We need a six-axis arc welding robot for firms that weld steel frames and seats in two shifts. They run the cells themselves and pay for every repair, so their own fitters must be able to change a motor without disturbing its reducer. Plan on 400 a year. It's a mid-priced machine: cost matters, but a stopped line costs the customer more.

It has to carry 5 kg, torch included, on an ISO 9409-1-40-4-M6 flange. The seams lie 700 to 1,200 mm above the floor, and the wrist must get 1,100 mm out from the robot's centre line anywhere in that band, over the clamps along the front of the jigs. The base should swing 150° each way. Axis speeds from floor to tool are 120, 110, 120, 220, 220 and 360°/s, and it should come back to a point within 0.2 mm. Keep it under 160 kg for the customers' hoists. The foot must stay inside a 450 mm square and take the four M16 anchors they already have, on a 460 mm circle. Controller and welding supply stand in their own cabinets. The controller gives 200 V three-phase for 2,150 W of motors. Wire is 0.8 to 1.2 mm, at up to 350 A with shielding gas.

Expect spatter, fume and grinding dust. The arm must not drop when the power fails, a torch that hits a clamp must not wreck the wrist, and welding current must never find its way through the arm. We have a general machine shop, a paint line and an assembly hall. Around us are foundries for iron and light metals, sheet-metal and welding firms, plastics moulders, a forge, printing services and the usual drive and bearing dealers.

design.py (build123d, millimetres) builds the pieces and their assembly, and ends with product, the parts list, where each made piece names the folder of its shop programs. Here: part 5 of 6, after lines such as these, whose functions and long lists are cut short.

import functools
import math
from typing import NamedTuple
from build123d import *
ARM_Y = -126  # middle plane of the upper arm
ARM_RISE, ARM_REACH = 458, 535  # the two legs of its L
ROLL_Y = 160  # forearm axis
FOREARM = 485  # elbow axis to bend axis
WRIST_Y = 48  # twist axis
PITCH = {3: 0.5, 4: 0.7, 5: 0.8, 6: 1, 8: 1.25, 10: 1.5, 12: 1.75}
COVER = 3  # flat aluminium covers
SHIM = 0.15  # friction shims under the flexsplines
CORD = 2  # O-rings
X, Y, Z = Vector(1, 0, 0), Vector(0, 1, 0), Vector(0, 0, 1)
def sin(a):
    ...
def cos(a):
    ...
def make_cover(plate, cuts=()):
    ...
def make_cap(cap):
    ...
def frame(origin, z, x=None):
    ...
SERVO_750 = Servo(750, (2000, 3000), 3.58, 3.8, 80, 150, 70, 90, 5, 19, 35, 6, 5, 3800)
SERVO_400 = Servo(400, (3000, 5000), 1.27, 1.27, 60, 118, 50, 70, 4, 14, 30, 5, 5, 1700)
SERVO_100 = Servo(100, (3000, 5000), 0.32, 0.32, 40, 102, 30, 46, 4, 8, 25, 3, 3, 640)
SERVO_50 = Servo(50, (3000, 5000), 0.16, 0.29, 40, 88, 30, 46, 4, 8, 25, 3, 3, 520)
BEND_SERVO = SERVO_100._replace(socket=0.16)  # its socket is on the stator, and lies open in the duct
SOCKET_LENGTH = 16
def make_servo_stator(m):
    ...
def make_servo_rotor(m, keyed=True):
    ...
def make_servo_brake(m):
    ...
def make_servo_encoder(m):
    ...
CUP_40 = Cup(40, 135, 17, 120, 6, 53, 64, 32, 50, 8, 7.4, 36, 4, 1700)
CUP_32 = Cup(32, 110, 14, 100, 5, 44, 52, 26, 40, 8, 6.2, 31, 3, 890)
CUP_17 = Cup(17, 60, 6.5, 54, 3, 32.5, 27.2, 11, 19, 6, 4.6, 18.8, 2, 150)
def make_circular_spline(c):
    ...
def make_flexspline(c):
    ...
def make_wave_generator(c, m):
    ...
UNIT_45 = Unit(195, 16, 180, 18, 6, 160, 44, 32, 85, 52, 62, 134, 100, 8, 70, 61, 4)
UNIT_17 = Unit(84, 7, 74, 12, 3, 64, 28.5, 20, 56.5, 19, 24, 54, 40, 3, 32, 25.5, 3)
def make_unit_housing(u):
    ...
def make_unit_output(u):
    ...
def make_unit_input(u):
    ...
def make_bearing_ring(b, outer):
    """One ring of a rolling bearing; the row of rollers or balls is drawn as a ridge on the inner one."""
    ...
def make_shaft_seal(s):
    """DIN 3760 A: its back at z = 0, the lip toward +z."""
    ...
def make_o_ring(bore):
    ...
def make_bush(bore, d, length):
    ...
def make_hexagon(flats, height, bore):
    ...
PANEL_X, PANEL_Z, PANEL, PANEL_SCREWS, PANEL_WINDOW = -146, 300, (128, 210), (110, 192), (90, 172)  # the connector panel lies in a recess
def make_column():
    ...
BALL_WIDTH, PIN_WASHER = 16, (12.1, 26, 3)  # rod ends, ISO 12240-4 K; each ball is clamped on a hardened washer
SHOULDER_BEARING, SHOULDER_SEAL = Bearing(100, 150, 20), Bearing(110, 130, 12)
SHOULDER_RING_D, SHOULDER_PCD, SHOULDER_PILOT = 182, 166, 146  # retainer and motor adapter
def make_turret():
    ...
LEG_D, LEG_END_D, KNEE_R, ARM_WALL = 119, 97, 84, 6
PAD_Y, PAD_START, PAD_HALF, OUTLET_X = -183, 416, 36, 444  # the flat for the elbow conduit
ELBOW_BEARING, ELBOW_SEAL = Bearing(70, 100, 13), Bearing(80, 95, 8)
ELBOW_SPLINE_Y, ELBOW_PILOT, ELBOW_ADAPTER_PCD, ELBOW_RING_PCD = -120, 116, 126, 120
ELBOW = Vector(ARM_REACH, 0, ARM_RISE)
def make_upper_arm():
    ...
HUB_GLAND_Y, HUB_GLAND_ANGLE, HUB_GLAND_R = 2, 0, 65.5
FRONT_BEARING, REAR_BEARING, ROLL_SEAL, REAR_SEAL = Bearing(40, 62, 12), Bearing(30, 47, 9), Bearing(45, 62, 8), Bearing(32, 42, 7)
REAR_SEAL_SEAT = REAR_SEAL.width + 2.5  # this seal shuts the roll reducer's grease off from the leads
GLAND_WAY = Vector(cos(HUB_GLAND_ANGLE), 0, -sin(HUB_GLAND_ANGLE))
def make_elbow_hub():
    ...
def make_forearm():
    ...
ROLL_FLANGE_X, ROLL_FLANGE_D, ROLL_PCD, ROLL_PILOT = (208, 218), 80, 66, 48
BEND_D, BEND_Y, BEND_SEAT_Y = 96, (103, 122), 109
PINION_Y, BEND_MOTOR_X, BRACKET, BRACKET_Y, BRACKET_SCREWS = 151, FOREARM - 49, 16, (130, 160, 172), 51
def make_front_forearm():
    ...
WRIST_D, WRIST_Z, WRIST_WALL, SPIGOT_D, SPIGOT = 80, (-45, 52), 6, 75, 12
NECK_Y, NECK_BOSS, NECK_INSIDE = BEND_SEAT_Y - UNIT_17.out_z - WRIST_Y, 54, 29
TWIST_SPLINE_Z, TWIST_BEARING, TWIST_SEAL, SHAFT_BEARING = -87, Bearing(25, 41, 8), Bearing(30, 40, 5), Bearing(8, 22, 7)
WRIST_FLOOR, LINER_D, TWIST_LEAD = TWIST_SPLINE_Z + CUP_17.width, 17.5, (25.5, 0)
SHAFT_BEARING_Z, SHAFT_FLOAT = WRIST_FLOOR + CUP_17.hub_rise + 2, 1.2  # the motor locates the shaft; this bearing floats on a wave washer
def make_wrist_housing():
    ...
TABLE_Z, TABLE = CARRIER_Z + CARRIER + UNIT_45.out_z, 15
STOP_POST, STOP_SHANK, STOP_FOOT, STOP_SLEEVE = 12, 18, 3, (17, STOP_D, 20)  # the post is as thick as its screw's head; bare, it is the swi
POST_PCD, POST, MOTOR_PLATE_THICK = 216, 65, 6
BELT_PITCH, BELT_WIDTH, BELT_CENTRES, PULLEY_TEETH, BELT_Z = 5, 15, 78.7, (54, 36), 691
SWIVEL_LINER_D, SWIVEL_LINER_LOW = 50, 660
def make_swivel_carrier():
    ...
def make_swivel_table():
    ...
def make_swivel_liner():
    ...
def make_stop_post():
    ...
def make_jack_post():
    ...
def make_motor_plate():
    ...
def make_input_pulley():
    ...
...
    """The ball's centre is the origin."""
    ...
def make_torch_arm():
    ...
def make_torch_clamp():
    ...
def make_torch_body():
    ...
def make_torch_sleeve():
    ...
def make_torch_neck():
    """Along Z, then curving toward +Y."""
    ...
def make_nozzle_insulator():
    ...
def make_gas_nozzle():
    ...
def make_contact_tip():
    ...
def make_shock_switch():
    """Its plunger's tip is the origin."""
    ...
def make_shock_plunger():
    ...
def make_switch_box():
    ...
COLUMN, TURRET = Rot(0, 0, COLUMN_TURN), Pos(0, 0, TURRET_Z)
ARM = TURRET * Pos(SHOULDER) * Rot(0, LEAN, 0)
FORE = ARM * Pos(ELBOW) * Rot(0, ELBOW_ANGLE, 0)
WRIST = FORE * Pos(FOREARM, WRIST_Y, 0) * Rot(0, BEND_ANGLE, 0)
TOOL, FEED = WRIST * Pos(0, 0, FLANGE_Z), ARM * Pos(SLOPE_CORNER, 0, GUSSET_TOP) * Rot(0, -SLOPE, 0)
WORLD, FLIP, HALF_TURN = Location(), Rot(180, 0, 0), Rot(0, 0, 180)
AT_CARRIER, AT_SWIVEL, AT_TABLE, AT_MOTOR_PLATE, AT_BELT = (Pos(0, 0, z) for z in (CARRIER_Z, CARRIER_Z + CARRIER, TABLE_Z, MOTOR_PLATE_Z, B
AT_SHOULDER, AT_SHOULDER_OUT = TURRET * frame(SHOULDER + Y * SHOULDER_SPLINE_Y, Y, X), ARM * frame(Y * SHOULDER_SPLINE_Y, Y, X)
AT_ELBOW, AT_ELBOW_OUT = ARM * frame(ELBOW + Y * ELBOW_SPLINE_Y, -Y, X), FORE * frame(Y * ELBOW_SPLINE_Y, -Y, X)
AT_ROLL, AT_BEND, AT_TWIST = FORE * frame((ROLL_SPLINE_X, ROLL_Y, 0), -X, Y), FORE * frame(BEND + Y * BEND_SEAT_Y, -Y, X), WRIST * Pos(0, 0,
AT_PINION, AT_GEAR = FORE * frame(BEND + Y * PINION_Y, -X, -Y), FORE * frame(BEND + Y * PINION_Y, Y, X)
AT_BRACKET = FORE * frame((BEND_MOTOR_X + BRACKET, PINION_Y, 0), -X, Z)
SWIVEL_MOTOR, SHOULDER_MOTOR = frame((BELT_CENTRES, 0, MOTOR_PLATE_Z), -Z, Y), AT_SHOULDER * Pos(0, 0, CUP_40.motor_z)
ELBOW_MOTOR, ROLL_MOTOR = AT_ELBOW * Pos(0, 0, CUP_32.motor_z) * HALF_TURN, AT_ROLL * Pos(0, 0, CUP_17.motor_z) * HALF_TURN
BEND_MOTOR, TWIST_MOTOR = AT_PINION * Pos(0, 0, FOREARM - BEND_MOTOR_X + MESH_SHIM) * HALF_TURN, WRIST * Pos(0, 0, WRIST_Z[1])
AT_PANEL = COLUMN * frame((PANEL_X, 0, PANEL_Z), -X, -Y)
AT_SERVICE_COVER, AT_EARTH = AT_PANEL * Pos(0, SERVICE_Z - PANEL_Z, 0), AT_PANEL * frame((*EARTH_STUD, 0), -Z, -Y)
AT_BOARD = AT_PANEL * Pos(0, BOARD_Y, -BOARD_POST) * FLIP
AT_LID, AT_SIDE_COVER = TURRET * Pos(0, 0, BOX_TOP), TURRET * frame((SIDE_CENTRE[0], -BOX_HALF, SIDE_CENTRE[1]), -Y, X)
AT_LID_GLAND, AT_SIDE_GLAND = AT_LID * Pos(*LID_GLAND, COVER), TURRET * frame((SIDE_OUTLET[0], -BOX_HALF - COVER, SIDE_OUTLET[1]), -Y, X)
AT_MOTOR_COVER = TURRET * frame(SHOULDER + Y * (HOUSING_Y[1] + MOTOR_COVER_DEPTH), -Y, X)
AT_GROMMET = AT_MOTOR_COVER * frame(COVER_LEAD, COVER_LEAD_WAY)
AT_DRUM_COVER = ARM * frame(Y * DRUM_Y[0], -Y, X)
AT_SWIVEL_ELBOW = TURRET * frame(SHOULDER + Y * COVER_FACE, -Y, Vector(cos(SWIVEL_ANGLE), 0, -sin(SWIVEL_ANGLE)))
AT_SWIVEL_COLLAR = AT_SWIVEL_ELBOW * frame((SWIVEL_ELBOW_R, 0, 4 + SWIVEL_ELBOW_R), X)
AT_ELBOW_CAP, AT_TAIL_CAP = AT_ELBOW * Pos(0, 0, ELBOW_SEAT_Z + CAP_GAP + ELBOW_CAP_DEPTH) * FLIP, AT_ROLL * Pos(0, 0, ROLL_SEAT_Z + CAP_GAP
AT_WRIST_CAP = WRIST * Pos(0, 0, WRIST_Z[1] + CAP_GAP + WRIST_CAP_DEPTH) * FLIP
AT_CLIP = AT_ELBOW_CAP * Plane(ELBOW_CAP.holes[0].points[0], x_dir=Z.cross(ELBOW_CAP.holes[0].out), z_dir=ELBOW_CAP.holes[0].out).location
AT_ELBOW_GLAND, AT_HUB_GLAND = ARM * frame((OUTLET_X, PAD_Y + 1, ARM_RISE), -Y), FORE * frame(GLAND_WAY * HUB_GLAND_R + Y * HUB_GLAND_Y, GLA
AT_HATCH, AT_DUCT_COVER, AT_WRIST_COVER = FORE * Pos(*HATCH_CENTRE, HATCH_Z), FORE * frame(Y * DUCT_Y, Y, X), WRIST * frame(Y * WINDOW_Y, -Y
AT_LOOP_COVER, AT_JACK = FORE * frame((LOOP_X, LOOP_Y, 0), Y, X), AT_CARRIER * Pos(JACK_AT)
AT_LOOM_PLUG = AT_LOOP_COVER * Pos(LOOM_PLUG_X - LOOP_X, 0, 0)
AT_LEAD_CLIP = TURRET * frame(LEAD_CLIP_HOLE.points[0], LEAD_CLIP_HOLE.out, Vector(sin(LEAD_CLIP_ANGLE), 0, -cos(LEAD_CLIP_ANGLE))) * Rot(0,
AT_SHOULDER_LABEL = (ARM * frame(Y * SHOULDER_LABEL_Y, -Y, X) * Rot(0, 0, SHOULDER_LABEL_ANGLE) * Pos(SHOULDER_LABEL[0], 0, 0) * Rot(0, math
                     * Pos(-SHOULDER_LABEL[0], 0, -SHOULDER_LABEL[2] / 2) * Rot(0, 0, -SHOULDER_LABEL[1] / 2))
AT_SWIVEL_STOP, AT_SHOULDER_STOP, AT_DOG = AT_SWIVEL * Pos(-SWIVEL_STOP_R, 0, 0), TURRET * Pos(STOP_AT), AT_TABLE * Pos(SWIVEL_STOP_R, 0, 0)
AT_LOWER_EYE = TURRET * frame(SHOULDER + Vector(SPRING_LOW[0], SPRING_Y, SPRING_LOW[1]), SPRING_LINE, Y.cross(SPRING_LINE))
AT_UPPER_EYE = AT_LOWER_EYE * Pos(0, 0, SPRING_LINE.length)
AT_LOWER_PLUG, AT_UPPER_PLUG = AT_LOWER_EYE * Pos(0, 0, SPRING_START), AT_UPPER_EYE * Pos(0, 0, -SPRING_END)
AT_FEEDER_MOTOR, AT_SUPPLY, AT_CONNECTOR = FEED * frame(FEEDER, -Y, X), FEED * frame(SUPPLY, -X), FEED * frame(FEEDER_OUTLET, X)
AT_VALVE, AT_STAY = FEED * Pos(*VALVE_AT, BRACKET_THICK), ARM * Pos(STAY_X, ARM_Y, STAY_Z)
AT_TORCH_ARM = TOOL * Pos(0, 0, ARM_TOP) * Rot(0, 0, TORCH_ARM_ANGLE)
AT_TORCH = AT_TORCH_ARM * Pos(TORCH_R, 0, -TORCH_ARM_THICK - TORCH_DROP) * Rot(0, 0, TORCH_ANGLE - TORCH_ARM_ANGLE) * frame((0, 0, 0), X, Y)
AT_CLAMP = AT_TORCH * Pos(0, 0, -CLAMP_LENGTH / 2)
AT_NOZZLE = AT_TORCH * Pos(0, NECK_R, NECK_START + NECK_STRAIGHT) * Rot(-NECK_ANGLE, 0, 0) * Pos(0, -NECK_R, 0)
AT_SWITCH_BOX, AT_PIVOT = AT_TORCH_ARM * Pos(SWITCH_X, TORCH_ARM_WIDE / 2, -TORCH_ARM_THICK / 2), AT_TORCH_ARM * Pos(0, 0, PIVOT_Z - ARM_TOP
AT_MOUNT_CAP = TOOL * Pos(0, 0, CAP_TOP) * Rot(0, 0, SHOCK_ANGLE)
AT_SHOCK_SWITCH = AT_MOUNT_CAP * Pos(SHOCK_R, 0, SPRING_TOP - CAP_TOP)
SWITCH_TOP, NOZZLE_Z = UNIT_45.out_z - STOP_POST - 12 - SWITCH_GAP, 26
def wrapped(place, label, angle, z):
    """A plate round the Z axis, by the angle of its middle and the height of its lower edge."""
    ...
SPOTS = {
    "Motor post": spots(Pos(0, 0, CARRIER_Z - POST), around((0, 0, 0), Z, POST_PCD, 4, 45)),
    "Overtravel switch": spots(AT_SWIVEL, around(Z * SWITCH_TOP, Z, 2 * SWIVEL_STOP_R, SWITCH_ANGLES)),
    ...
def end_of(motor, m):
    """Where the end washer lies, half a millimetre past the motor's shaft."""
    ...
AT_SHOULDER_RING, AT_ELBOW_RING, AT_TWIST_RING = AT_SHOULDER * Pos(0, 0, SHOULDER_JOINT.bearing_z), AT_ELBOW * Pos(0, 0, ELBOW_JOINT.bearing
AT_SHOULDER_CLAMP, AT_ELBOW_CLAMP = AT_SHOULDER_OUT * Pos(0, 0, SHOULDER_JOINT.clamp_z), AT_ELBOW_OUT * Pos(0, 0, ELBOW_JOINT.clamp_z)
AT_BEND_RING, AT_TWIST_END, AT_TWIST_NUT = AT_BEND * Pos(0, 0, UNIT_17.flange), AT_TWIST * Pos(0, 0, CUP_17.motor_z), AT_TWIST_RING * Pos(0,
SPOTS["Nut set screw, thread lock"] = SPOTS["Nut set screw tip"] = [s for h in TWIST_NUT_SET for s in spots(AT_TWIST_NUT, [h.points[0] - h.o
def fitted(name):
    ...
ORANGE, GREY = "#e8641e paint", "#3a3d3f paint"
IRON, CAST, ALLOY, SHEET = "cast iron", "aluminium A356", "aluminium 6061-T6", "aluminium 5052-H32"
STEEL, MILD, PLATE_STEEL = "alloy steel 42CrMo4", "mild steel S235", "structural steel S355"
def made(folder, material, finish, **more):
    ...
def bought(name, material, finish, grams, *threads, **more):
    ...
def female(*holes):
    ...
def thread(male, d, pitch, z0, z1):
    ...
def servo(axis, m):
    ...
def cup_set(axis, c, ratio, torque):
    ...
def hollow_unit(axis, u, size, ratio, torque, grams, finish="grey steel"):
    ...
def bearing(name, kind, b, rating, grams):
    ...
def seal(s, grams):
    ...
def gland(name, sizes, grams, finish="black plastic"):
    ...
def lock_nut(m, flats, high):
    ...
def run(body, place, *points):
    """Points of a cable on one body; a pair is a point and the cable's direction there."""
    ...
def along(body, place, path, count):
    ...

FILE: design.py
def aimed(route):
    """Where no direction is given, the cable runs from the point before toward the point after."""
    toward = lambda a, b: (route[min(b, len(route) - 1)][1] - route[max(a, 0)][1]).normalized()
    return [(body, p, (v or toward(k - 1, k) + toward(k, k + 1) if 0 < k < len(route) - 1 else v or toward(k - 1, k + 1)).normalized()) for k, (body, p, v) in enumerate(route)]


def strand(route, r, angle):
    """One cable of a loom: so far from the loom's middle line."""
    side, out = Vector(0.3, 0.2, 0.9), []
    for body, p, v in aimed(route):
        side = (side - v * side.dot(v)).normalized()
        out.append((body, p + (side * cos(angle) + v.cross(side) * sin(angle)) * r, v))
    return out


def cable(d, finish, route):
    return {"d": d, "finish": finish, "through": [[body, [round(c, 1) for c in p], [round(c, 3) for c in v]] for body, p, v in aimed(route)]}


def polar(centre, r, angle, y):
    return centre + Vector(r * cos(angle), y, r * sin(angle))


SOCKET_BACK, SUPPLY_BACK = PANEL_THICK - 16, SUPPLY + X * (BRACKET_THICK + 12)


def socket_back(s, x=0, y=0, out=-Z):
    return run("base", AT_PANEL, ((x, s.y + y, SOCKET_BACK), out))


def plug(body, place, m):
    return run(body, place, (m.plug, Z))


def loom_plug(x, side):
    """A cable's end on the connector under the loop hatch: side is -1 for the plug, 1 for the socket."""
    return run("forearm", AT_LOOM_PLUG, ((x, side * LOOM_PLUG[1], -LOOM_FOOT - LOOM_PLUG[2] / 2), (0, 1, -0.4 * side)))


def to_loom_plug(x):
    return run("forearm", FORE, ((12 + x, 124, 9), (0.5, 0.8, 0.4)), ((36 + x, 145 - x / 2, 27), (0.75, 0.6, 0.35)), ((54 + x, 166, 31), (0.55, 0.85, -0.25))) + loom_plug(x, -1)


def roll_loop(k):
    """One of six leads that lie side by side: its turns round the roll tube, which take up the range like a clock's spring, and its way through the slot."""
    x = (k - 2.5) * (FLEX_LEAD + 0.2)
    turns = [((LOOM_PLUG_X + x + LOOP_PITCH * (a - LOOP_START) / 360, ROLL_Y + LOOP_R * sin(a), LOOP_R * cos(a)), X * (LOOP_PITCH / 2 / math.pi / LOOP_R) + Y * cos(a) - Z * sin(a)) for a in range(180, LOOP_END + 1, 45)]
    ends = [((ROLL_SLOT_X - 10 + x, 138, -17), (0.25, -0.55, 0.8)), ((ROLL_SLOT_X - 3 + x, 142, -1.5), (0.4, 1, 0.35)), ((ROLL_SLOT_X + 20, ROLL_Y - x, 0), X), ((ROLL_FLANGE_X[1] + 14, ROLL_Y - x, 0), X)]
    return loom_plug(x, 1) + run("forearm", FORE, *turns[:12]) + run("front forearm", FORE, *turns[12:], *ends)


LOOP_R, LOOP_PITCH, LOOP_START, LOOP_END = 28, 22, 115, 1260  # 3.2 turns: over the range they work between radii of 24 and 33, clear of tube and bore, and bend at 9 diameters or more
BEND_LEADS = [*run("front forearm", FORE, (285, 168, 8), ((335, 169, 17), X), ((362, 169, 17), X), ((384, 174.5, 6), (1, 0.2, -0.7))), *run("front forearm", BEND_MOTOR, (BEND_SERVO.plug + Z * SOCKET_LENGTH, -Z))]
# From the bracket to the wrist's floor 270 mm hang free, with a bow in the duct: the bend's range twists them by 440 degrees a metre, which strains them as 165 would a jacketed lead.
TWIST_LEADS = [*run("front forearm", FORE, (285, 162, -8), ((335, 169, -17), X), ((362, 169, -17), X), ((BEND_MOTOR_X, 178, -17.5), X), ((FOREARM - 2, 177.5, -22), X), ((FOREARM + 23, 177.5, 3), Z),
                    ((FOREARM + 8, 177.5, 23.5), -X), ((FOREARM - 6, 177, 9), (0.1, -0.3, -1)), ((FOREARM - 0.5, 162, 0), (0.1, -1, -0.1))),
               *run("wrist", WRIST, ((0, NECK_INSIDE, 0), -Y), ((21, 6, 25), (0.4, -0.4, 1)), ((*TWIST_LEAD, WRIST_Z[1] - 8), Z), ((*TWIST_LEAD, WRIST_Z[1] + 8), Z)), *plug("wrist", TWIST_MOTOR, SERVO_50)]
ARM_LOOM = [*run("base", COLUMN, ((PANEL_X - SOCKET_BACK, 0, PANEL_Z + POWER.y), X), ((-60, 0, 290), X + Z), ((-10, 0, 440), Z), ((-10, 0, SWIVEL_LINER_LOW), Z)),
            *run("turret", TURRET, ((-7, -7, 4), Z), (-20, -8, 44), (-52, -14, 66), (-79, -38, 75)), *along("turret", TURRET, shoulder_conduit_path(), 10),
            *run("turret", AT_SWIVEL_ELBOW, ((SWIVEL_ELBOW_R, 0, 4 + SWIVEL_ELBOW_R), -X), ((SWIVEL_ELBOW_R * (1 - sin(45)), 0, 4 + SWIVEL_ELBOW_R * cos(45)), -X - Z), ((0, 0, 4), -Z)),
            *run("upper arm", ARM, (0, -150, 22), ((0, ARM_Y, 110), Z), ((0, ARM_Y, ARM_RISE - KNEE_R), Z), ((KNEE_R, ARM_Y, ARM_RISE), X), ((330, ARM_Y, ARM_RISE), X))]
ELBOW_LOOP = [*run("upper arm", ARM, (polar(ELBOW, CLIP_R, ELBOW_CAP_ANGLES[0], CLIP_Y), Y)), *run("upper arm", FORE, ((90, -120, 63), (0.2, -0.1, 1))),
              *run("forearm", FORE, ((175, -56, 129), (0.7, 1, -0.4)), ((152, 13, 19), (-1, -0.2, -0.8)), (GLAND_WAY * (HUB_GLAND_R + GLAND_LENGTH) + Y * HUB_GLAND_Y, -GLAND_WAY))]
FOREARM_LOOM = [*run("upper arm", ARM, ((400, -130, ARM_RISE), X), ((OUTLET_X, PAD_Y + 12, ARM_RISE), -Y)), *along("upper arm", ARM, elbow_conduit_path(), 14)[:-1], *ELBOW_LOOP,
                *run("forearm", FORE, (GLAND_WAY * 52 + Y * HUB_GLAND_Y, -GLAND_WAY), ((0, 54, 0), Y), ((0, 90, 0), Y))]
TORCH_CABLE = [*run("upper arm", AT_CONNECTOR, ((0, 0, 120), Z)), *run("upper arm", WORLD, (366, -112, 1612), (481, -120, 1578), (656, -130, 1515), (725, -129, 1487), (777, -127, 1464)),
               *run("upper arm", AT_STAY, ((0, 0, STAY_POST + STAY_SPRING + STAY_EYE / 2 + 1), X - Z * 0.2)),
               *run("forearm", WORLD, (951, -160, 1364), (1016, -190, 1245), (1049, -205, 1113), (1056, -210, 1005)), *run("wrist", WORLD, (1045, -205, 903), (1020, -190, 824), (985, -158, 765))]

TIED = TORCH_CABLE[1:9]  # the shock switch's leads follow this stretch
SPOTS["Cable tie"] = [frame(middle, v, middle - TIED[k][1]) * Rot(90, 0, 0) for k, (_, middle, v) in enumerate(strand(TIED, (SWITCH_LEAD_R + SWITCH_LEAD_D / 2 - TORCH_CABLE_D / 2) / 2, 180)) if k in (0, 3, 4)]


def to_forearm(angle):
    return strand(ARM_LOOM, 5.3, angle) + strand(FOREARM_LOOM, 4.1, angle * 4 / 3)


if __name__ == "__main__":
    assembly = Compound(children=[
        COLUMN * make_column(),  # Column-1
        wrapped(WORLD, COLUMN_LABEL, 0, COLUMN_LABEL_Z) * make_rating_plate(*COLUMN_LABEL),  # Column rating plate-1
        wrapped(WORLD, SERIAL_LABEL, 0, SERIAL_LABEL_Z) * make_rating_plate(*SERIAL_LABEL),  # Serial plate-1
        wrapped(WORLD, WARNING_LABEL, *WARNING_LABEL_AT) * make_rating_plate(*WARNING_LABEL),  # Warning plate-1
        AT_PANEL * make_cover(PANEL_PLATE, PANEL_CUTS),  # Connector panel-1
        AT_SERVICE_COVER * make_cover(SERVICE_COVER),  # Service cover-1
        *[at * make_bush(5.3, 10, 1) for at in SPOTS["Earth washer"]],  # Earth washer
        AT_EARTH * Pos(0, 0, 1) * make_ring_terminal_terminal(),  # Earth terminal-1
        AT_EARTH * Pos(0, 0, 1) * make_ring_terminal_sleeve(),  # Earth terminal sleeve-1
        AT_PANEL * Pos(0, POWER.y, PANEL_THICK) * make_socket(POWER),  # Socket-1
        AT_PANEL * Pos(0, SIGNAL.y, PANEL_THICK) * make_socket(SIGNAL),  # Signal socket-1
        *[at * make_hexagon(5.5, BOARD_POST, 3) for at in SPOTS["Standoff"]],  # Standoff
        AT_BOARD * make_board(),  # Back-up board-1
        AT_CARRIER * make_swivel_carrier(),  # Swivel carrier-1
        AT_SWIVEL * make_unit_housing(UNIT_45),  # Swivel reducer housing-1
        AT_SWIVEL * make_unit_output(UNIT_45),  # Swivel reducer output-1
        AT_SWIVEL * make_unit_input(UNIT_45),  # Swivel reducer input-1
        AT_BELT * make_input_pulley(),  # Input pulley-1
        AT_BELT * make_belt(),  # Belt-1
        AT_BELT * Pos(BELT_CENTRES, 0, 0) * Rot(0, 0, -90) * make_motor_pulley(),  # Motor pulley-1
        end_of(SWIVEL_MOTOR, SERVO_750) * make_cover(BIG_END_WASHER),  # Swivel end washer-1
        *[at * make_bush(8.4, 16, POST) for at in SPOTS["Motor post"]],  # Motor post
        AT_MOTOR_PLATE * make_motor_plate(),  # Motor plate-1
        AT_JACK * make_jack_post(),  # Jack post-1
        SWIVEL_MOTOR * make_servo_stator(SERVO_750),  # Swivel stator-1
        SWIVEL_MOTOR * make_servo_rotor(SERVO_750),  # Swivel rotor-1
        SWIVEL_MOTOR * make_servo_brake(SERVO_750),  # Swivel brake-1
        SWIVEL_MOTOR * make_servo_encoder(SERVO_750),  # Swivel encoder-1
        *[at * make_proximity_switch() for at in SPOTS["Overtravel switch"]],  # Overtravel switch
        *[at * make_hexagon(18, 6, 12) for at in SPOTS["Switch nut"]],  # Switch nut
        *[at * make_stop_post() for at in SPOTS["Stop post"]],  # Stop post
        *[at * make_bush(*STOP_SLEEVE) for at in SPOTS["Stop sleeve"]],  # Stop sleeve
        AT_TABLE * make_swivel_table(),  # Swivel table-1
        AT_DOG * make_stop_post(),  # Swivel dog-1
        AT_TABLE * Pos(0, 0, TABLE + 4) * make_swivel_liner(),  # Swivel liner-1
        TURRET * make_turret(),  # Turret-1
        AT_LID * make_cover(LID),  # Lid-1
        AT_LID_GLAND * make_gland(*LID_GLAND_SIZES),  # Lid gland-1
        AT_LID_GLAND * Pos(0, 0, -COVER - 3) * make_hexagon(24, 3, 20),  # Lid gland nut-1
        AT_SIDE_COVER * make_cover(SIDE_COVER),  # Side cover-1
        AT_SIDE_GLAND * make_gland(*SIDE_GLAND_SIZES),  # Side gland-1
        AT_SIDE_GLAND * Pos(0, 0, -COVER - 3.5) * make_hexagon(30, 3.5, 25),  # Side gland nut-1

        TURRET * make_conduit(shoulder_conduit_path(), *SHOULDER_CONDUIT),  # Shoulder conduit-1
        AT_SWIVEL_COLLAR * make_swivel_collar(),  # Conduit collar-1
        AT_SWIVEL_ELBOW * make_swivel_elbow(),  # Conduit elbow-1
        AT_DRUM_COVER * Pos(0, 0, COVER) * make_swivel_flange(),  # Conduit flange-1
        AT_SHOULDER_RING * make_bearing_ring(SHOULDER_BEARING, True),  # Shoulder bearing outer ring-1
        AT_SHOULDER_RING * make_bearing_ring(SHOULDER_BEARING, False),  # Shoulder bearing inner ring-1
        AT_SHOULDER_RING * make_retainer(SHOULDER_BEARING, SHOULDER_SEAL, SHOULDER_JOINT.ring),  # Shoulder retainer-1
        AT_SHOULDER_RING * Pos(0, 0, -SHOULDER_JOINT.ring[1]) * make_shaft_seal(SHOULDER_SEAL),  # Shoulder seal-1
        AT_SHOULDER * make_circular_spline(CUP_40),  # Shoulder circular spline-1
        AT_SHOULDER * make_wave_generator(CUP_40, SERVO_750),  # Shoulder wave generator-1
        AT_SHOULDER_OUT * make_flexspline(CUP_40),  # Shoulder flexspline-1
        AT_SHOULDER * make_shoulder_adapter(),  # Shoulder adapter-1
        AT_SHOULDER * Pos(0, 0, SHOULDER_RING_Z) * make_o_ring(SHOULDER_PILOT),  # Shoulder O-ring-1
        SHOULDER_MOTOR * make_servo_stator(SERVO_750),  # Shoulder stator-1
        SHOULDER_MOTOR * make_servo_rotor(SERVO_750),  # Shoulder rotor-1
        SHOULDER_MOTOR * make_servo_brake(SERVO_750),  # Shoulder brake-1
        SHOULDER_MOTOR * make_servo_encoder(SERVO_750),  # Shoulder encoder-1
        end_of(SHOULDER_MOTOR, SERVO_750) * make_cover(BIG_END_WASHER),  # Shoulder end washer-1
        AT_MOTOR_COVER * make_cap(MOTOR_COVER),  # Motor cover-1
        AT_GROMMET * make_grommet(),  # Grommet-1
        AT_LEAD_CLIP * make_lead_clip(),  # Lead clip-1
        AT_SHOULDER_OUT * make_output_hub(SHOULDER_JOINT),  # Shoulder output hub-1
        AT_SHOULDER_CLAMP * make_clamp_ring(SHOULDER_JOINT),  # Shoulder clamp ring-1
        AT_SHOULDER_OUT * Pos(0, 0, CUP_40.boss_top) * make_washer_ring(CUP_40),  # Shoulder washer ring-1
        AT_SHOULDER_OUT * Pos(0, 0, CUP_40.low - SHIM) * make_friction_shim(CUP_40),  # Shoulder friction shim-1
        ARM * make_upper_arm(),  # Upper arm-1
        wrapped(ARM * Pos(0, ARM_Y, 0), LEG_LABEL, -90, LEG_LABEL_Z) * make_rating_plate(*LEG_LABEL),  # Arm rating plate-1
        AT_SHOULDER_LABEL * make_rating_plate(*SHOULDER_LABEL),  # Shoulder axis plate-1
        AT_DRUM_COVER * make_cover(DRUM_COVER, DRUM_COVER_CUTS),  # Drum cover-1
        AT_LOWER_EYE * make_rod_end_ball(),  # Lower ball-1
        AT_LOWER_EYE * make_rod_end(True),  # Lower rod end-1
        AT_LOWER_EYE * make_guide_rod(),  # Guide rod-1
        AT_LOWER_PLUG * make_lower_plug(),  # Lower plug-1
        AT_LOWER_PLUG * make_spring(),  # Balancer spring-1
        AT_UPPER_PLUG * make_upper_plug(),  # Upper plug-1
        AT_UPPER_PLUG * Pos(0, 0, GUIDE_TUBE_SEAT - PLUG) * make_guide_tube(),  # Guide tube-1
        AT_UPPER_EYE * Rot(0, 180, 0) * make_rod_end(False),  # Upper rod end-1
        AT_UPPER_EYE * make_rod_end_ball(),  # Upper ball-1
        *[at * make_bush(*PIN_WASHER) for at in SPOTS["Pin washer"]],  # Pin washer
        *[at * make_hexagon(18, 6, 12) for at in SPOTS["Balancer nut"]],  # Balancer nut
        AT_ELBOW_RING * make_bearing_ring(ELBOW_BEARING, True),  # Elbow bearing outer ring-1
        AT_ELBOW_RING * make_bearing_ring(ELBOW_BEARING, False),  # Elbow bearing inner ring-1
        AT_ELBOW_RING * make_retainer(ELBOW_BEARING, ELBOW_SEAL, ELBOW_JOINT.ring, ELBOW_RING_MARK),  # Elbow retainer-1
        AT_ELBOW_RING * Pos(0, 0, -ELBOW_JOINT.ring[1]) * make_shaft_seal(ELBOW_SEAL),  # Elbow seal-1
        AT_ELBOW * make_circular_spline(CUP_32),  # Elbow circular spline-1
        AT_ELBOW * HALF_TURN * make_wave_generator(CUP_32, SERVO_400),  # Elbow wave generator-1
        AT_ELBOW_OUT * make_flexspline(CUP_32),  # Elbow flexspline-1
        AT_ELBOW * make_elbow_adapter(),  # Elbow adapter-1
        AT_ELBOW * Pos(0, 0, ELBOW_RING_Z) * make_o_ring(ELBOW_PILOT),  # Elbow O-ring-1
        ELBOW_MOTOR * make_servo_stator(SERVO_400),  # Elbow stator-1
        ELBOW_MOTOR * make_servo_rotor(SERVO_400),  # Elbow rotor-1
        ELBOW_MOTOR * make_servo_brake(SERVO_400),  # Elbow brake-1
        ELBOW_MOTOR * make_servo_encoder(SERVO_400),  # Elbow encoder-1
        end_of(ELBOW_MOTOR, SERVO_400) * make_cover(BIG_END_WASHER),  # Elbow end washer-1
        AT_ELBOW_CAP * make_cap(ELBOW_CAP),  # Elbow cap-1
        AT_ELBOW_GLAND * make_gland(*ELBOW_GLAND_SIZES),  # Elbow gland-1
        ARM * make_conduit(elbow_conduit_path(), *ELBOW_CONDUIT, SLEEVED_RIBS),  # Elbow conduit-1
        AT_CLIP * make_conduit_clip(),  # Conduit clip-1
        AT_ELBOW_OUT * make_output_hub(ELBOW_JOINT),  # Elbow output hub-1
        AT_ELBOW_CLAMP * make_clamp_ring(ELBOW_JOINT),  # Elbow clamp ring-1
        AT_ELBOW_OUT * Pos(0, 0, CUP_32.boss_top) * make_washer_ring(CUP_32),  # Elbow washer ring-1
        AT_ELBOW_OUT * Pos(0, 0, CUP_32.low - SHIM) * make_friction_shim(CUP_32),  # Elbow friction shim-1
        FORE * make_elbow_hub(),  # Elbow hub-1
        AT_HUB_GLAND * make_gland(*ELBOW_GLAND_SIZES),  # Hub gland-1
        FORE * make_forearm(),  # Forearm-1
        AT_LOOP_COVER * make_cover(LOOP_COVER),  # Loop hatch-1
        AT_LOOM_PLUG * make_loom_connector(True),  # Loom socket-1
        AT_LOOM_PLUG * make_loom_connector(False),  # Loom plug-1
        AT_ROLL * Pos(0, 0, FRONT_BEARING_Z) * make_bearing_ring(FRONT_BEARING, True),  # Front bearing outer ring-1
        AT_ROLL * Pos(0, 0, FRONT_BEARING_Z) * make_bearing_ring(FRONT_BEARING, False),  # Front bearing inner ring-1
        AT_ROLL * Pos(0, 0, REAR_BEARING_Z) * make_bearing_ring(REAR_BEARING, True),  # Rear bearing outer ring-1
        AT_ROLL * Pos(0, 0, REAR_BEARING_Z) * make_bearing_ring(REAR_BEARING, False),  # Rear bearing inner ring-1
        AT_ROLL * Pos(0, 0, FRONT_BEARING_Z - ROLL_SEAL.width) * make_shaft_seal(ROLL_SEAL),  # Roll seal-1
        AT_ROLL * Pos(0, 0, REAR_BEARING_Z - REAR_SEAL_SEAT) * make_shaft_seal(REAR_SEAL),  # Rear seal-1
        AT_ROLL * make_roll_tube(),  # Roll tube-1
        AT_ROLL * make_slot_grommet(),  # Slot grommet-1
        AT_ROLL * Pos(0, 0, LOCK_NUT_Z) * make_lock_nut(),  # Roll lock nut-1
        AT_ROLL * make_circular_spline(CUP_17),  # Roll circular spline-1
        AT_ROLL * HALF_TURN * make_wave_generator(CUP_17, SERVO_100),  # Roll wave generator-1
        AT_ROLL * make_flexspline(CUP_17),  # Roll flexspline-1
        AT_ROLL * Pos(0, 0, CUP_17.boss_top) * make_washer_ring(CUP_17),  # Roll washer ring-1
        AT_ROLL * Pos(0, 0, CUP_17.low - SHIM) * make_friction_shim(CUP_17),  # Roll friction shim-1
        AT_ROLL * make_roll_adapter(),  # Roll adapter-1
        ROLL_MOTOR * make_servo_stator(SERVO_100),  # Roll stator-1
        ROLL_MOTOR * make_servo_rotor(SERVO_100),  # Roll rotor-1
        ROLL_MOTOR * make_servo_brake(SERVO_100),  # Roll brake-1
        ROLL_MOTOR * make_servo_encoder(SERVO_100),  # Roll encoder-1
        end_of(ROLL_MOTOR, SERVO_100) * make_cover(SMALL_END_WASHER),  # Roll end washer-1
        AT_TAIL_CAP * make_cap(TAIL_CAP),  # Tail cap-1
        FORE * make_front_forearm(),  # Front forearm-1
        AT_BRACKET * make_bend_motor_bracket(),  # Bend motor bracket-1
        BEND_MOTOR * make_servo_stator(BEND_SERVO),  # Bend stator-1
        BEND_MOTOR * HALF_TURN * make_servo_rotor(BEND_SERVO),  # Bend rotor-1
        BEND_MOTOR * make_servo_brake(BEND_SERVO),  # Bend brake-1
        BEND_MOTOR * make_servo_encoder(BEND_SERVO),  # Bend encoder-1
        BEND_MOTOR * Pos(0, 0, -MESH_SHIM) * make_cover(MOTOR_SHIM),  # Motor shim-1
        AT_PINION * make_bevel_pinion(),  # Bevel pinion-1
        AT_GEAR * make_bevel_gear(),  # Bevel gear-1
        AT_GEAR * Pos(0, 0, GEAR_WEB[0] - GEAR_SPACER) * make_gear_spacer(),  # Gear spacer-1
        AT_GEAR * Pos(0, 0, GEAR_WEB[0] - GEAR_SPACER - MESH_SHIM) * make_cover(GEAR_SHIM),  # Gear shim-1
        AT_GEAR * make_gear_hood(),  # Gear hood-1
        AT_BEND * make_unit_housing(UNIT_17),  # Bend reducer housing-1
        WRIST * frame(Y * (BEND_SEAT_Y - WRIST_Y), -Y, X) * make_unit_output(UNIT_17),  # Bend reducer output-1
        AT_BEND * make_unit_input(UNIT_17),  # Bend reducer input-1
        AT_BEND_RING * make_bend_ring(),  # Bend ring-1
        AT_HATCH * make_cover(HATCH_COVER),  # Hatch-1
        AT_DUCT_COVER * make_cover(DUCT_COVER),  # Duct cover-1
        WRIST * make_wrist_housing(),  # Wrist housing-1
        WRIST * frame(Y * NECK_INSIDE, Y) * make_bend_liner(),  # Bend liner-1
        AT_WRIST_COVER * make_cover(WRIST_COVER),  # Wrist cover-1
        wrapped(WRIST, BEND_LABEL, *BEND_LABEL_AT) * make_rating_plate(*BEND_LABEL),  # Bend axis plate-1
        TWIST_MOTOR * make_servo_stator(SERVO_50),  # Twist stator-1
        TWIST_MOTOR * make_servo_rotor(SERVO_50, keyed=False),  # Twist rotor-1
        TWIST_MOTOR * make_servo_brake(SERVO_50),  # Twist brake-1
        TWIST_MOTOR * make_servo_encoder(SERVO_50),  # Twist encoder-1
        AT_WRIST_CAP * make_cap(WRIST_CAP),  # Wrist cap-1
        AT_TWIST * make_twist_shaft(),  # Twist shaft-1
        WRIST * Pos(0, 0, SHAFT_BEARING_Z) * make_bearing_ring(SHAFT_BEARING, True),  # Shaft bearing outer ring-1
        WRIST * Pos(0, 0, SHAFT_BEARING_Z) * make_bearing_ring(SHAFT_BEARING, False),  # Shaft bearing inner ring-1
        WRIST * Pos(0, 0, SHAFT_BEARING_Z - 2) * make_bush(8.1, 12, 2),  # Shaft shim-1
        WRIST * Pos(0, 0, SHAFT_BEARING_Z + SHAFT_BEARING.width) * make_wave_washer(),  # Shaft wave washer-1
        AT_TWIST * Pos(0, SERVO_50.shaft / 2 - 1.8, SHAFT_KEY_Z) * make_key(),  # Shaft key-1
        AT_TWIST * make_circular_spline(CUP_17),  # Twist circular spline-1
        AT_TWIST * make_wave_generator(CUP_17, SERVO_50),  # Twist wave generator-1
        AT_TWIST * make_flexspline(CUP_17),  # Twist flexspline-1
        AT_TWIST * Pos(0, 0, CUP_17.boss_top) * make_washer_ring(CUP_17),  # Twist washer ring-1
        AT_TWIST * Pos(0, 0, CUP_17.low - SHIM) * make_friction_shim(CUP_17),  # Twist friction shim-1
        end_of(AT_TWIST_END, SERVO_50) * make_cover(SMALL_END_WASHER),  # Twist end washer-1
        AT_TWIST * make_twist_housing(),  # Twist housing-1
        AT_TWIST * make_seat_ring(),  # Twist seat ring-1
        AT_TWIST_RING * make_bearing_ring(TWIST_BEARING, True),  # Twist bearing outer ring-1
        AT_TWIST_RING * make_bearing_ring(TWIST_BEARING, False),  # Twist bearing inner ring-1
        AT_TWIST_NUT * make_twist_nut(),  # Twist lock nut-1
        AT_TWIST_RING * make_retainer(TWIST_BEARING, TWIST_SEAL, TWIST_RING, [TWIST_KEY_HOLES]),  # Twist retainer-1
        AT_TWIST_RING * Pos(0, 0, -TWIST_RING[1]) * make_shaft_seal(TWIST_SEAL),  # Twist seal-1
        AT_TWIST * make_tool_flange(),  # Tool flange-1
        WRIST * make_wrist_sleeve(),  # Wrist sleeve-1
        wrapped(WRIST, TWIST_LABEL, *TWIST_LABEL_AT) * make_rating_plate(*TWIST_LABEL),  # Twist axis plate-1
        TOOL * make_insulator(),  # Insulator-1
        TOOL * make_mount_disc(),  # Mount disc-1
        *[at * make_insulating_bush(*MOUNT_BUSH) for at in SPOTS["Insulating bush"]],  # Insulating bush
        *[at * make_bush(*MOUNT_WASHER) for at in SPOTS["Mount washer"]],  # Mount washer
        AT_TORCH_ARM * make_torch_arm(),  # Torch arm-1
        *[at * make_seat_pin() for at in SPOTS["Seat pin"]],  # Seat pin
        AT_PIVOT * make_pivot_ring(True),  # Pivot bearing outer ring-1
        AT_PIVOT * make_pivot_ring(False),  # Pivot bearing inner ring-1
        TOOL * make_spring_plate(),  # Spring plate-1
        TOOL * Pos(0, 0, SPRING_SEAT) * make_mount_spring(),  # Mount spring-1
        TOOL * Pos(0, 0, CAP_TOP - CUSHION_SQUEEZE) * make_cushion(),  # Cushion-1
        AT_MOUNT_CAP * make_mount_cap(),  # Mount cap-1
        AT_CLAMP * make_torch_clamp(),  # Torch clamp-1
        AT_TORCH * make_torch_body(),  # Torch body-1
        AT_TORCH * make_torch_sleeve(),  # Torch sleeve-1
        AT_TORCH * make_torch_neck(),  # Torch neck-1
        AT_TORCH * Pos(0, 0, NECK_START - NECK_NUT[1]) * make_hexagon(*NECK_NUT),  # Neck nut-1
        AT_NOZZLE * make_nozzle_insulator(),  # Nozzle insulator-1
        AT_NOZZLE * Pos(0, 0, NOZZLE_Z) * make_gas_nozzle(),  # Gas nozzle-1
        AT_NOZZLE * Pos(0, 0, NOZZLE_Z) * make_contact_tip(),  # Contact tip-1
        AT_SHOCK_SWITCH * make_shock_switch(),  # Shock switch-1
        AT_SHOCK_SWITCH * make_shock_plunger(),  # Shock plunger-1
        AT_MOUNT_CAP * Pos(SHOCK_R, 0, -MOUNT_CAP - 2) * Rot(0, 0, 30) * make_hexagon(8, 2, 6),  # Shock switch nut-1
        AT_SWITCH_BOX * make_switch_box(),  # Switch box-1
        FEED * make_feeder_bracket(),  # Feeder bracket-1
        FEED * Pos(0, GUIDE_Y, 0) * make_guide_hook(),  # Guide hook-1
        FEED * Pos(0, 0, BRACKET_THICK) * make_cover(FEEDER_INSULATOR),  # Feeder insulator-1
        *[at * make_insulating_bush(*FEEDER_BUSH) for at in SPOTS["Feeder bush"]],  # Feeder bush
        *[at * make_bush(*FEEDER_WASHER) for at in SPOTS["Feeder washer"]],  # Feeder washer
        FEED * make_feeder_frame(),  # Feeder frame-1
        AT_FEEDER_MOTOR * make_feeder_motor(),  # Feeder motor-1
        FEED * frame((FEEDER.X, WIRE_Y, ROLL_NIP - 20), Y) * make_feeder_roll(40),  # Feed roll-1
        FEED * frame((FEEDER.X, WIRE_Y, ROLL_NIP + 15.1), Y) * make_feeder_roll(30),  # Pressure roll-1
        FEED * Pos(FEEDER + Vector(32, 10, 34)) * make_pressure_handle(),  # Pressure handle-1
        AT_CONNECTOR * make_torch_connector(),  # Torch connector-1
        AT_SUPPLY * make_supply_socket(),  # Supply socket-1
        AT_SUPPLY * Pos(0, 0, -BRACKET_THICK - 3.5) * make_hexagon(30, 3.5, 25),  # Supply socket nut-1
        AT_VALVE * make_gas_valve(),  # Gas valve-1
        AT_STAY * make_stay_post(),  # Stay post-1
        AT_STAY * Pos(0, 0, STAY_POST) * make_stay_spring(),  # Stay spring-1
        *[at * make_cable_tie() for at in SPOTS["Cable tie"]],  # Cable tie
        *fitted("Carrier screw"),  # Carrier screw
        *fitted("Jack post screw"),  # Jack post screw
        *fitted("Jack screw"),  # Jack screw, thread lock
        *fitted("Swivel unit screw"),  # Swivel unit screw
        *fitted("Post screw"),  # Post screw
        *fitted("Swivel motor screw"),  # Swivel motor screw, thread lock
        *fitted("Swivel end screw"),  # Swivel end screw, thread lock
        *fitted("Pulley screw"),  # Pulley screw, thread lock
        *fitted("Stop screw"),  # Stop screw, thread lock
        *fitted("Panel screw"),  # Panel screw
        *fitted("Service cover screw"),  # Service cover screw
        *fitted("Earth screw"),  # Earth screw
        *fitted("Socket screw"),  # Socket screw
        *fitted("Standoff screw"),  # Standoff screw
        *fitted("Board screw"),  # Board screw
        *fitted("Table screw"),  # Table screw, thread lock
        *fitted("Dog screw"),  # Dog screw, thread lock
        *fitted("Turret dowel"),  # Turret dowel
        *fitted("Turret screw"),  # Turret screw
        *fitted("Lock screw"),  # Lock screw
        *fitted("Lead clip screw"),  # Lead clip screw
        *fitted("Lid screw"),  # Lid screw
        *fitted("Side cover screw"),  # Side cover screw
        *fitted("Shoulder retainer screw"),  # Shoulder retainer screw
        *fitted("Shoulder spline screw"),  # Shoulder spline screw, thread lock
        *fitted("Shoulder adapter screw"),  # Shoulder adapter screw
        *fitted("Shoulder motor screw"),  # Shoulder motor screw, thread lock
        *fitted("Shoulder end screw"),  # Shoulder end screw, thread lock
        *fitted("Motor cover screw"),  # Motor cover screw
        *fitted("Shoulder clamp screw"),  # Shoulder clamp screw, thread lock
        *fitted("Shoulder cup screw"),  # Shoulder cup screw, thread lock
        *fitted("Arm dowel"),  # Arm dowel
        *fitted("Arm screw"),  # Arm screw
        *fitted("Drum cover screw"),  # Drum cover screw
        *fitted("Drum plug"),  # Drum plug, thread lock
        *fitted("Swivel flange screw"),  # Swivel flange screw, thread lock
        *fitted("Elbow retainer screw"),  # Elbow retainer screw
        *fitted("Elbow spline screw"),  # Elbow spline screw, thread lock
        *fitted("Elbow adapter screw"),  # Elbow adapter screw
        *fitted("Elbow motor screw"),  # Elbow motor screw, thread lock
        *fitted("Elbow end screw"),  # Elbow end screw, thread lock
        *fitted("Elbow cap screw"),  # Elbow cap screw
        *fitted("Clip screw"),  # Clip screw
        *fitted("Elbow clamp screw"),  # Elbow clamp screw, thread lock
        *fitted("Elbow cup screw"),  # Elbow cup screw, thread lock
        *fitted("Hub dowel"),  # Hub dowel
        *fitted("Hub screw"),  # Hub screw
        *fitted("Neck dowel"),  # Neck dowel
        *fitted("Neck screw"),  # Neck screw
        *fitted("Roll spline screw"),  # Roll spline screw, thread lock
        *fitted("Roll adapter screw"),  # Roll adapter screw
        *fitted("Roll motor screw"),  # Roll motor screw, thread lock
        *fitted("Roll end screw"),  # Roll end screw, thread lock
        *fitted("Tail cap screw"),  # Tail cap screw
        *fitted("Loop hatch screw"),  # Loop hatch screw
        *fitted("Loom socket screw"),  # Loom socket screw
        *fitted("Roll grease plug"),  # Roll grease plug
        *fitted("Roll cup screw"),  # Roll cup screw, thread lock
        *fitted("Roll dowel"),  # Roll dowel
        *fitted("Roll flange screw"),  # Roll flange screw, thread lock
        *fitted("Bend ring screw"),  # Bend ring screw
        *fitted("Bend motor screw"),  # Bend motor screw, thread lock
        *fitted("Bracket screw"),  # Bracket screw
        *fitted("Bracket dowel"),  # Bracket dowel
        *fitted("Hood screw"),  # Hood screw, thread lock
        *fitted("Pinion set screw"),  # Pinion set screw, thread lock
        *fitted("Gear screw"),  # Gear screw, thread lock
        *fitted("Hatch screw"),  # Hatch screw
        *fitted("Duct cover screw"),  # Duct cover screw
        *fitted("Grease plug"),  # Grease plug
        *fitted("Wrist screw"),  # Wrist screw, thread lock
        *fitted("Wrist cover screw"),  # Wrist cover screw
        *fitted("Wrist cap screw"),  # Wrist cap screw
        *fitted("Sleeve screw"),  # Sleeve screw, thread lock
        *fitted("Twist motor screw"),  # Twist motor screw, thread lock
        *fitted("Coupling set screw"),  # Coupling set screw, thread lock
        *fitted("Twist end screw"),  # Twist end screw, thread lock
        *fitted("Twist housing screw"),  # Twist housing screw
        *fitted("Twist retainer screw"),  # Twist retainer screw

        *[at * make_nut_set_screw() for at in SPOTS["Nut set screw, thread lock"]],  # Nut set screw, thread lock
        *[at * make_nut_set_tip() for at in SPOTS["Nut set screw tip"]],  # Nut set screw tip
        *fitted("Twist cup screw"),  # Twist cup screw, thread lock
        *fitted("Flange dowel"),  # Flange dowel
        *fitted("Mount screw"),  # Mount screw, thread lock
        *fitted("Mount dowel"),  # Mount dowel
        *fitted("Mount plug"),  # Mount plug
        *fitted("Mount cap screw"),  # Mount cap screw, thread lock
        *fitted("Holder screw"),  # Holder screw, thread lock
        *fitted("Clamp dowel"),  # Clamp dowel
        *fitted("Torch clamp screw"),  # Torch clamp screw
        *fitted("Pointer screw"),  # Pointer screw
        *fitted("Switch box screw"),  # Switch box screw
        *fitted("Lower pin"),  # Lower pin, thread lock
        *fitted("Upper pin"),  # Upper pin, thread lock
        *fitted("Gusset screw"),  # Gusset screw, thread lock
        *fitted("Feeder screw"),  # Feeder screw, thread lock
        *fitted("Valve screw"),  # Valve screw, thread lock
    ])

    product = {
        "name": "six-axis arc welding robot",
        "yearly": 400,
        "pieces": {
            "Column": made("column", IRON, GREY),
            **{name: made(name.lower().replace(" ", "_"), material, finish) for material, finish, names in (
                (CAST, ORANGE, ("Turret", "Upper arm", "Elbow hub", "Forearm", "Front forearm", "Wrist housing")),
                (SHEET, ORANGE, ("Lid", "Side cover", "Drum cover", "Hatch", "Loop hatch", "Duct cover", "Wrist cover")),
                ("aluminium 1050-H14", ORANGE, ("Motor cover", "Elbow cap", "Tail cap", "Wrist cap")),
                ("aluminium 1050-H14", "aluminium", ("Arm rating plate", "Serial plate", "Shoulder axis plate", "Bend axis plate", "Twist axis plate")),
                ("aluminium 1050-H14", "#1d1f21 paint", ("Column rating plate", "Warning plate")),
                (ALLOY, ORANGE, ("Bend ring", "Wrist sleeve")),
                ("steel C45", ORANGE, ("Elbow retainer",)),
                (ALLOY, "aluminium", ("Swivel carrier", "Swivel table", "Shoulder adapter", "Elbow adapter", "Roll adapter", "Shoulder retainer", "Bend motor bracket", "Gear spacer", "Twist housing", "Mount cap", "Torch arm", "Torch clamp")),
                (STEEL, "bright steel", ("Shoulder output hub", "Elbow output hub", "Twist shaft")),
                ("steel C45", "bright steel", ("Shoulder clamp ring", "Elbow clamp ring", "Shoulder washer ring", "Elbow washer ring", "Twist seat ring", "Guide tube")),
                ("steel C45", "blackened steel", ("Twist retainer", "Jack post", "Spring plate")),
                (STEEL, "grey steel", ("Mount disc",)),
                ("spring steel", "bright steel", ("Mount spring",)),
                ("stainless steel 304", "bright steel", ("Gear shim", "Motor shim")),
                ("PA12", "white plastic", ("Gear hood",)),
                (PLATE_STEEL, ORANGE, ("Feeder bracket",)),
                (MILD, ORANGE, ("Guide hook",)),
                (MILD, GREY, ("Connector panel", "Service cover")),
                (MILD, "zinc steel", ("Motor plate",)),
                ("acetal (POM)", "white plastic", ("Swivel liner", "Bend liner")),
                ("acetal (POM)", "black plastic", ("Feeder insulator",)),
                ("phenolic laminate", "#2a1d16 plastic", ("Insulator",)),
                ("foam", "#55534c rubber", ("Cushion",)),
            ) for name in names},
            **{f"{axis} end washer": made("big_end_washer", "steel C45", "bright steel") for axis in ("Swivel", "Shoulder", "Elbow")},
            **{f"{axis} end washer": made("small_end_washer", "steel C45", "bright steel") for axis in ("Roll", "Twist")},
            **{f"{axis} washer ring": made("wrist_washer_ring", "steel C45", "bright steel") for axis in ("Roll", "Twist")},
            **{name: made("stop_post", STEEL, "blackened steel") for name in ("Stop post", "Swivel dog")},
            "Roll tube": made("roll_tube", STEEL, ORANGE),
            "Tool flange": made("tool_flange", STEEL, "bright steel", threads=thread(True, TWIST_NUT[0], TWIST_PITCH, CUP_17.low - SHIM, CUP_17.low - TWIST_THREAD)),
            "Twist lock nut": made("twist_lock_nut", "steel C45", "bright steel", threads=thread(False, TWIST_NUT[0], TWIST_PITCH, 0, TWIST_NUT[2])),
            "Guide rod": made("guide_rod", "steel C45", "blackened steel", threads=thread(True, 12, PITCH[12], GUIDE_ROD_Z[0], GUIDE_ROD_Z[0] + GUIDE_ROD_THREAD)),
            "Lower plug": made("lower_plug", "steel C45", "blackened steel", threads=female(*LOWER_PLUG_CUTS)),
            "Upper plug": made("upper_plug", "steel C45", "blackened steel"),
            "Back-up board": made("back_up_board", "FR4", "green"),

            **servo("Swivel", SERVO_750), **servo("Shoulder", SERVO_750), **servo("Elbow", SERVO_400), **servo("Roll", SERVO_100), **servo("Bend", BEND_SERVO), **servo("Twist", SERVO_50),
            **hollow_unit("Swivel", UNIT_45, 45, 100, 353, (6800, 2000, 860)), **hollow_unit("Bend", UNIT_17, 17, 50, 16, (680, 200, 120), ORANGE),
            **cup_set("Shoulder", CUP_40, 160, 294), **cup_set("Elbow", CUP_32, 160, 137), **cup_set("Roll", CUP_17, 80, 22), **cup_set("Twist", CUP_17, 80, 22),
            **bearing("Shoulder", "crossed roller bearing", SHOULDER_BEARING, "split outer ring, 50.9 kN", (832, 618)),
            **bearing("Elbow", "crossed roller bearing", ELBOW_BEARING, "split outer ring, 27.7 kN", (200, 150)),
            **bearing("Twist", "crossed roller bearing", TWIST_BEARING, "split outer ring, 3.83 kN", (29, 21)),
            **bearing("Front", "angular contact ball bearing 71908,", FRONT_BEARING, "14 kN", (62, 48)),
            **bearing("Rear", "angular contact ball bearing 71906,", REAR_BEARING, "8 kN", (28, 21)),
            **bearing("Shaft", "deep groove ball bearing 608-2RS,", SHAFT_BEARING, "3.3 kN", (8, 4)),
            **bearing("Pivot", "spherical plain bearing GE 15, PTFE-lined,", PIVOT, "18 kN", (14, 13)),
            "Shoulder seal": seal(SHOULDER_SEAL, 85), "Elbow seal": seal(ELBOW_SEAL, 32), "Roll seal": seal(ROLL_SEAL, 25), "Rear seal": seal(REAR_SEAL, 9), "Twist seal": seal(TWIST_SEAL, 7),
            "Belt": bought("timing belt round-tooth 5 mm, 15 wide, endless, 385 long, 77 teeth", "rubber", "black rubber", 25, flexible=True),
            "Input pulley": bought("timing pulley round-tooth 5 mm, 54 teeth, for 15 wide, flanged, bored to order", "aluminium", "aluminium", 240),
            "Motor pulley": bought("timing pulley round-tooth 5 mm, 36 teeth, for 15 wide, flanged, bore 19 with keyway", "aluminium", "aluminium", 135),
            "Bevel pinion": bought("bevel gear module 1, 24 teeth, hardened, bore 8 with keyway", "steel", "blackened steel", 45, female(*PINION_SET)),
            "Bevel gear": bought("bevel gear module 1, 48 teeth, hardened, bored to order", "steel", "blackened steel", 40),
            "Roll lock nut": bought("bearing lock nut KM6, M30 x 1.5, self-locking", "steel", "bright steel", 45, thread(False, 30, 1.5, 0, LOCK_NUT[2])),
            "Shaft key": bought("parallel key DIN 6885 A 3 x 3 x 14", "steel", "bright steel", 1),
            "Shaft shim": bought("supporting ring 8 x 12 x 2", "steel", "bright steel", 1),
            "Shaft wave washer": bought("wave spring washer for bearing 608, 21.6 x 17.8 x 0.3, 30 N", "spring steel", "bright steel", 0.28, flexible=True),
            "Slot grommet": bought("rubber edge grommet for a 14 x 48 slot", "rubber CR", "black rubber", 2),
            "Shoulder O-ring": {"bought": f"ORING {SHOULDER_PILOT - 2 * CORD}x{CORD}", "material": "rubber NBR"},
            "Elbow O-ring": {"bought": f"ORING {ELBOW_PILOT - 2 * CORD}x{CORD}", "material": "rubber NBR"},
            **{f"{axis} friction shim": bought(f"friction shim {c.bore} x {c.boss} x {SHIM}, diamond-coated, friction 0.45", "steel", "grey steel", grams)
               for axis, c, grams in (("Shoulder", CUP_40, 2.5), ("Elbow", CUP_32, 1.7), ("Roll", CUP_17, 0.5), ("Twist", CUP_17, 0.5))},
            "Balancer spring": bought(f"tension spring strand, wire {SPRING_WIRE}, outside {SPRING_D}, open wound, chrome-silicon, shot-peened, cut to {SPRING_COILS} coils, free length {SPRING_FREE}", "spring steel", "#2c2a2e paint", 1210),
            "Pin washer": bought("hardened ground washer 12.1 x 26 x 3, 350 HV", "alloy steel", "blackened steel", 10),
            **{name: bought("crimp ring terminal M5, blue, 1.5-2.5 mm2", *rest) for name, *rest in (("Earth terminal", "copper, tinned", "tin", 0.76), ("Earth terminal sleeve", "pvc", "blue plastic", 0.09))},
            "Earth washer": {"bought": "ISO7089 M5"},
            "Motor post": bought(f"spacer sleeve 8.4 x 16 x {POST}, steel", "steel", "zinc steel", 74),
            "Stop sleeve": bought("urethane bumper sleeve 32 x 20, bore 17, 90 Shore A", "polyurethane rubber", "black rubber", 14),
            "Overtravel switch": bought("inductive proximity switch M12 x 1, 24 V, normally closed, 2 mm", "brass", "nickel", 25, thread(True, 12, 1, 0, -45)),
            "Switch nut": {"bought": "ISO4035 M12x1"},
            "Balancer nut": {"bought": "ISO4035 M12"},
            "Socket": bought("circular box socket MIL-C-5015 shell 28, 37 contacts, 13 A 250 V, keyed", "aluminium", "#5a5f45 paint", 70),
            "Signal socket": bought("circular box socket MIL-C-5015 shell 24, 24 contacts, 13 A 250 V, keyed", "aluminium", "#5a5f45 paint", 52),
            **{name: bought("rectangular connector, 24 ways, 3 A 250 V, keyed and latched, on a foot", "PA6", "white plastic", *rest) for name, *rest in (("Loom socket", 7, female(LOOM_THREADS)), ("Loom plug", 4))},
            "Standoff": bought("brass board pillar M3 x 10, tapped through", "brass", "brass", 2, thread(False, 3, PITCH[3], 0, BOARD_POST)),
            "Lid gland": gland("cable gland", LID_GLAND_SIZES, 11), "Hub gland": gland("straight conduit fitting", ELBOW_GLAND_SIZES, 13),
            "Side gland": gland("straight conduit fitting", SIDE_GLAND_SIZES, 18), "Elbow gland": gland("straight conduit fitting", ELBOW_GLAND_SIZES, 13),
            "Lid gland nut": lock_nut(20, 24, 3), "Side gland nut": lock_nut(25, 30, 3.5), "Supply socket nut": lock_nut(25, 30, 3.5),
            "Grommet": bought("rubber grommet 12 x 16, for 2 mm sheet", "rubber", "black rubber", 2),
            "Shoulder conduit": bought("corrugated conduit 28 x 23.6, nylon, cut to length", "PA6", "#6a6b6e plastic", 34, flexible=True),
            "Elbow conduit": bought("corrugated conduit 24 x 19.6, nylon, cut to length", "PA6", "#4c4d52 plastic", 30, flexible=True),
            **{name: bought("swivelling flange elbow for conduit 28", "PA6", finish, grams) for name, finish, grams in (("Conduit flange", "black plastic", 16), ("Conduit elbow", "black plastic", 35), ("Conduit collar", "#d8d8d8 plastic", 12))},
            "Conduit clip": bought("conduit clip 24, nylon", "PA6", "black plastic", 4),
            "Lead clip": bought("cable clip 12, nylon, for M5", "PA6", "black plastic", 2),
            "Lower rod end": bought("rod end ISO 12240-4 K, M12 female, 19 kN", "steel", "blackened steel", 81, thread(False, 12, PITCH[12], EYE_FEMALE, EYE_FEMALE - 22)),
            "Lower ball": bought("rod end ISO 12240-4 K, M12 female, 19 kN", "bearing steel", "bright steel", 26),
            "Upper rod end": bought("rod end ISO 12240-4 K, M12 male, 19 kN", "steel", "blackened steel", 66, thread(True, 12, PITCH[12], EYE_MALE, EYE_MALE - 33)),
            "Upper ball": bought("rod end ISO 12240-4 K, M12 male, 19 kN", "bearing steel", "bright steel", 26),
            **{name: bought("welding feeder 24 V 80 W, two rolls, 0.8 to 1.2 mm", *rest) for name, *rest in (
                ("Feeder frame", "aluminium", "#1c211e paint", 1500, female(*FEEDER_THREADS)), ("Feeder motor", "steel", "#8b8d78 paint", 2300), ("Feed roll", "steel", "bright steel", 120),
                ("Pressure roll", "steel", "bright steel", 70), ("Pressure handle", "steel", "black plastic", 110))},
            "Torch connector": bought("torch cable plug 350 A with boot, M16 x 1.5", "brass", "black plastic", 260, thread(True, 16, 1.5, 0, -11)),
            "Supply socket": bought("panel socket for wire conduit and welding cable 350 A, insulated, M25 x 1.5", "brass", "#3d3830 plastic", 220, thread(True, 25, 1.5, 0, -BRACKET_THICK - 12)),
            "Gas valve": bought("solenoid gas valve 24 V 4 W, 2/2 way", "brass", "nickel", 130, female(VALVE_THREAD)),
            "Stay post": bought("sprung cable stay M8 with eye", "steel", "blackened steel", 55, thread(True, 8, PITCH[8], 0, -8)),
            "Cable tie": bought("cable tie 4.8 x 200, nylon, 220 N", "pa66", "white plastic", 1.45),
            "Stay spring": bought("sprung cable stay M8 with eye", "spring steel", "blackened steel", 85),
            **{name: bought(f"insulating shoulder bush M6, flange {d} x {flange}, glass epoxy", "glass epoxy laminate", "#b9b58a plastic", grams)
               for name, (d, flange), grams in (("Insulating bush", MOUNT_BUSH, 0.6), ("Feeder bush", FEEDER_BUSH, 2.6))},
            "Mount washer": {"bought": "ISO7089 M6"},
            "Feeder washer": bought("large or penny washer ISO7093 M6, 18 x 1.6, zinc steel", "steel", "zinc steel", 2.8),
            **{name: bought("curved robot welding torch 350 A, air-cooled, with insulated clamping body 28", *rest) for name, *rest in (
                ("Torch body", "brass", "brass", 240), ("Torch sleeve", "glass epoxy laminate", "black plastic", 32),
                ("Neck nut", "brass", "brass", 9), ("Torch neck", "copper", "black rubber", 90), ("Nozzle insulator", "brass", "nickel", 25), ("Gas nozzle", "copper", "nickel", 75), ("Contact tip", "copper", "copper", 18))},
            **{name: bought("sealed plunger switch M6 x 0.75, 24 V 0.1 A, normally closed, opens at 0.3, travel 5", "stainless steel", "bright steel", *rest)
               for name, *rest in (("Shock switch", 6, thread(True, 6, 0.75, -SHOCK_PLUNGER, -SHOCK_PLUNGER - SHOCK_LENGTH)), ("Shock plunger", 0.5))},
            "Shock switch nut": bought("thin panel nut M6x0.75, hexagon 8, 2 thick, brass", "brass", "nickel", 0.52, thread(False, 6, 0.75, 0, 2)),
            "Switch box": bought("sealed terminal box, two poles, insulated, with two glands", "PA6", "#77786c paint", 30),
            "Seat pin": bought("domed rest pin 6 x 8, radius 5, hardened 58 HRC", "tool steel", "ground steel", 2.3),
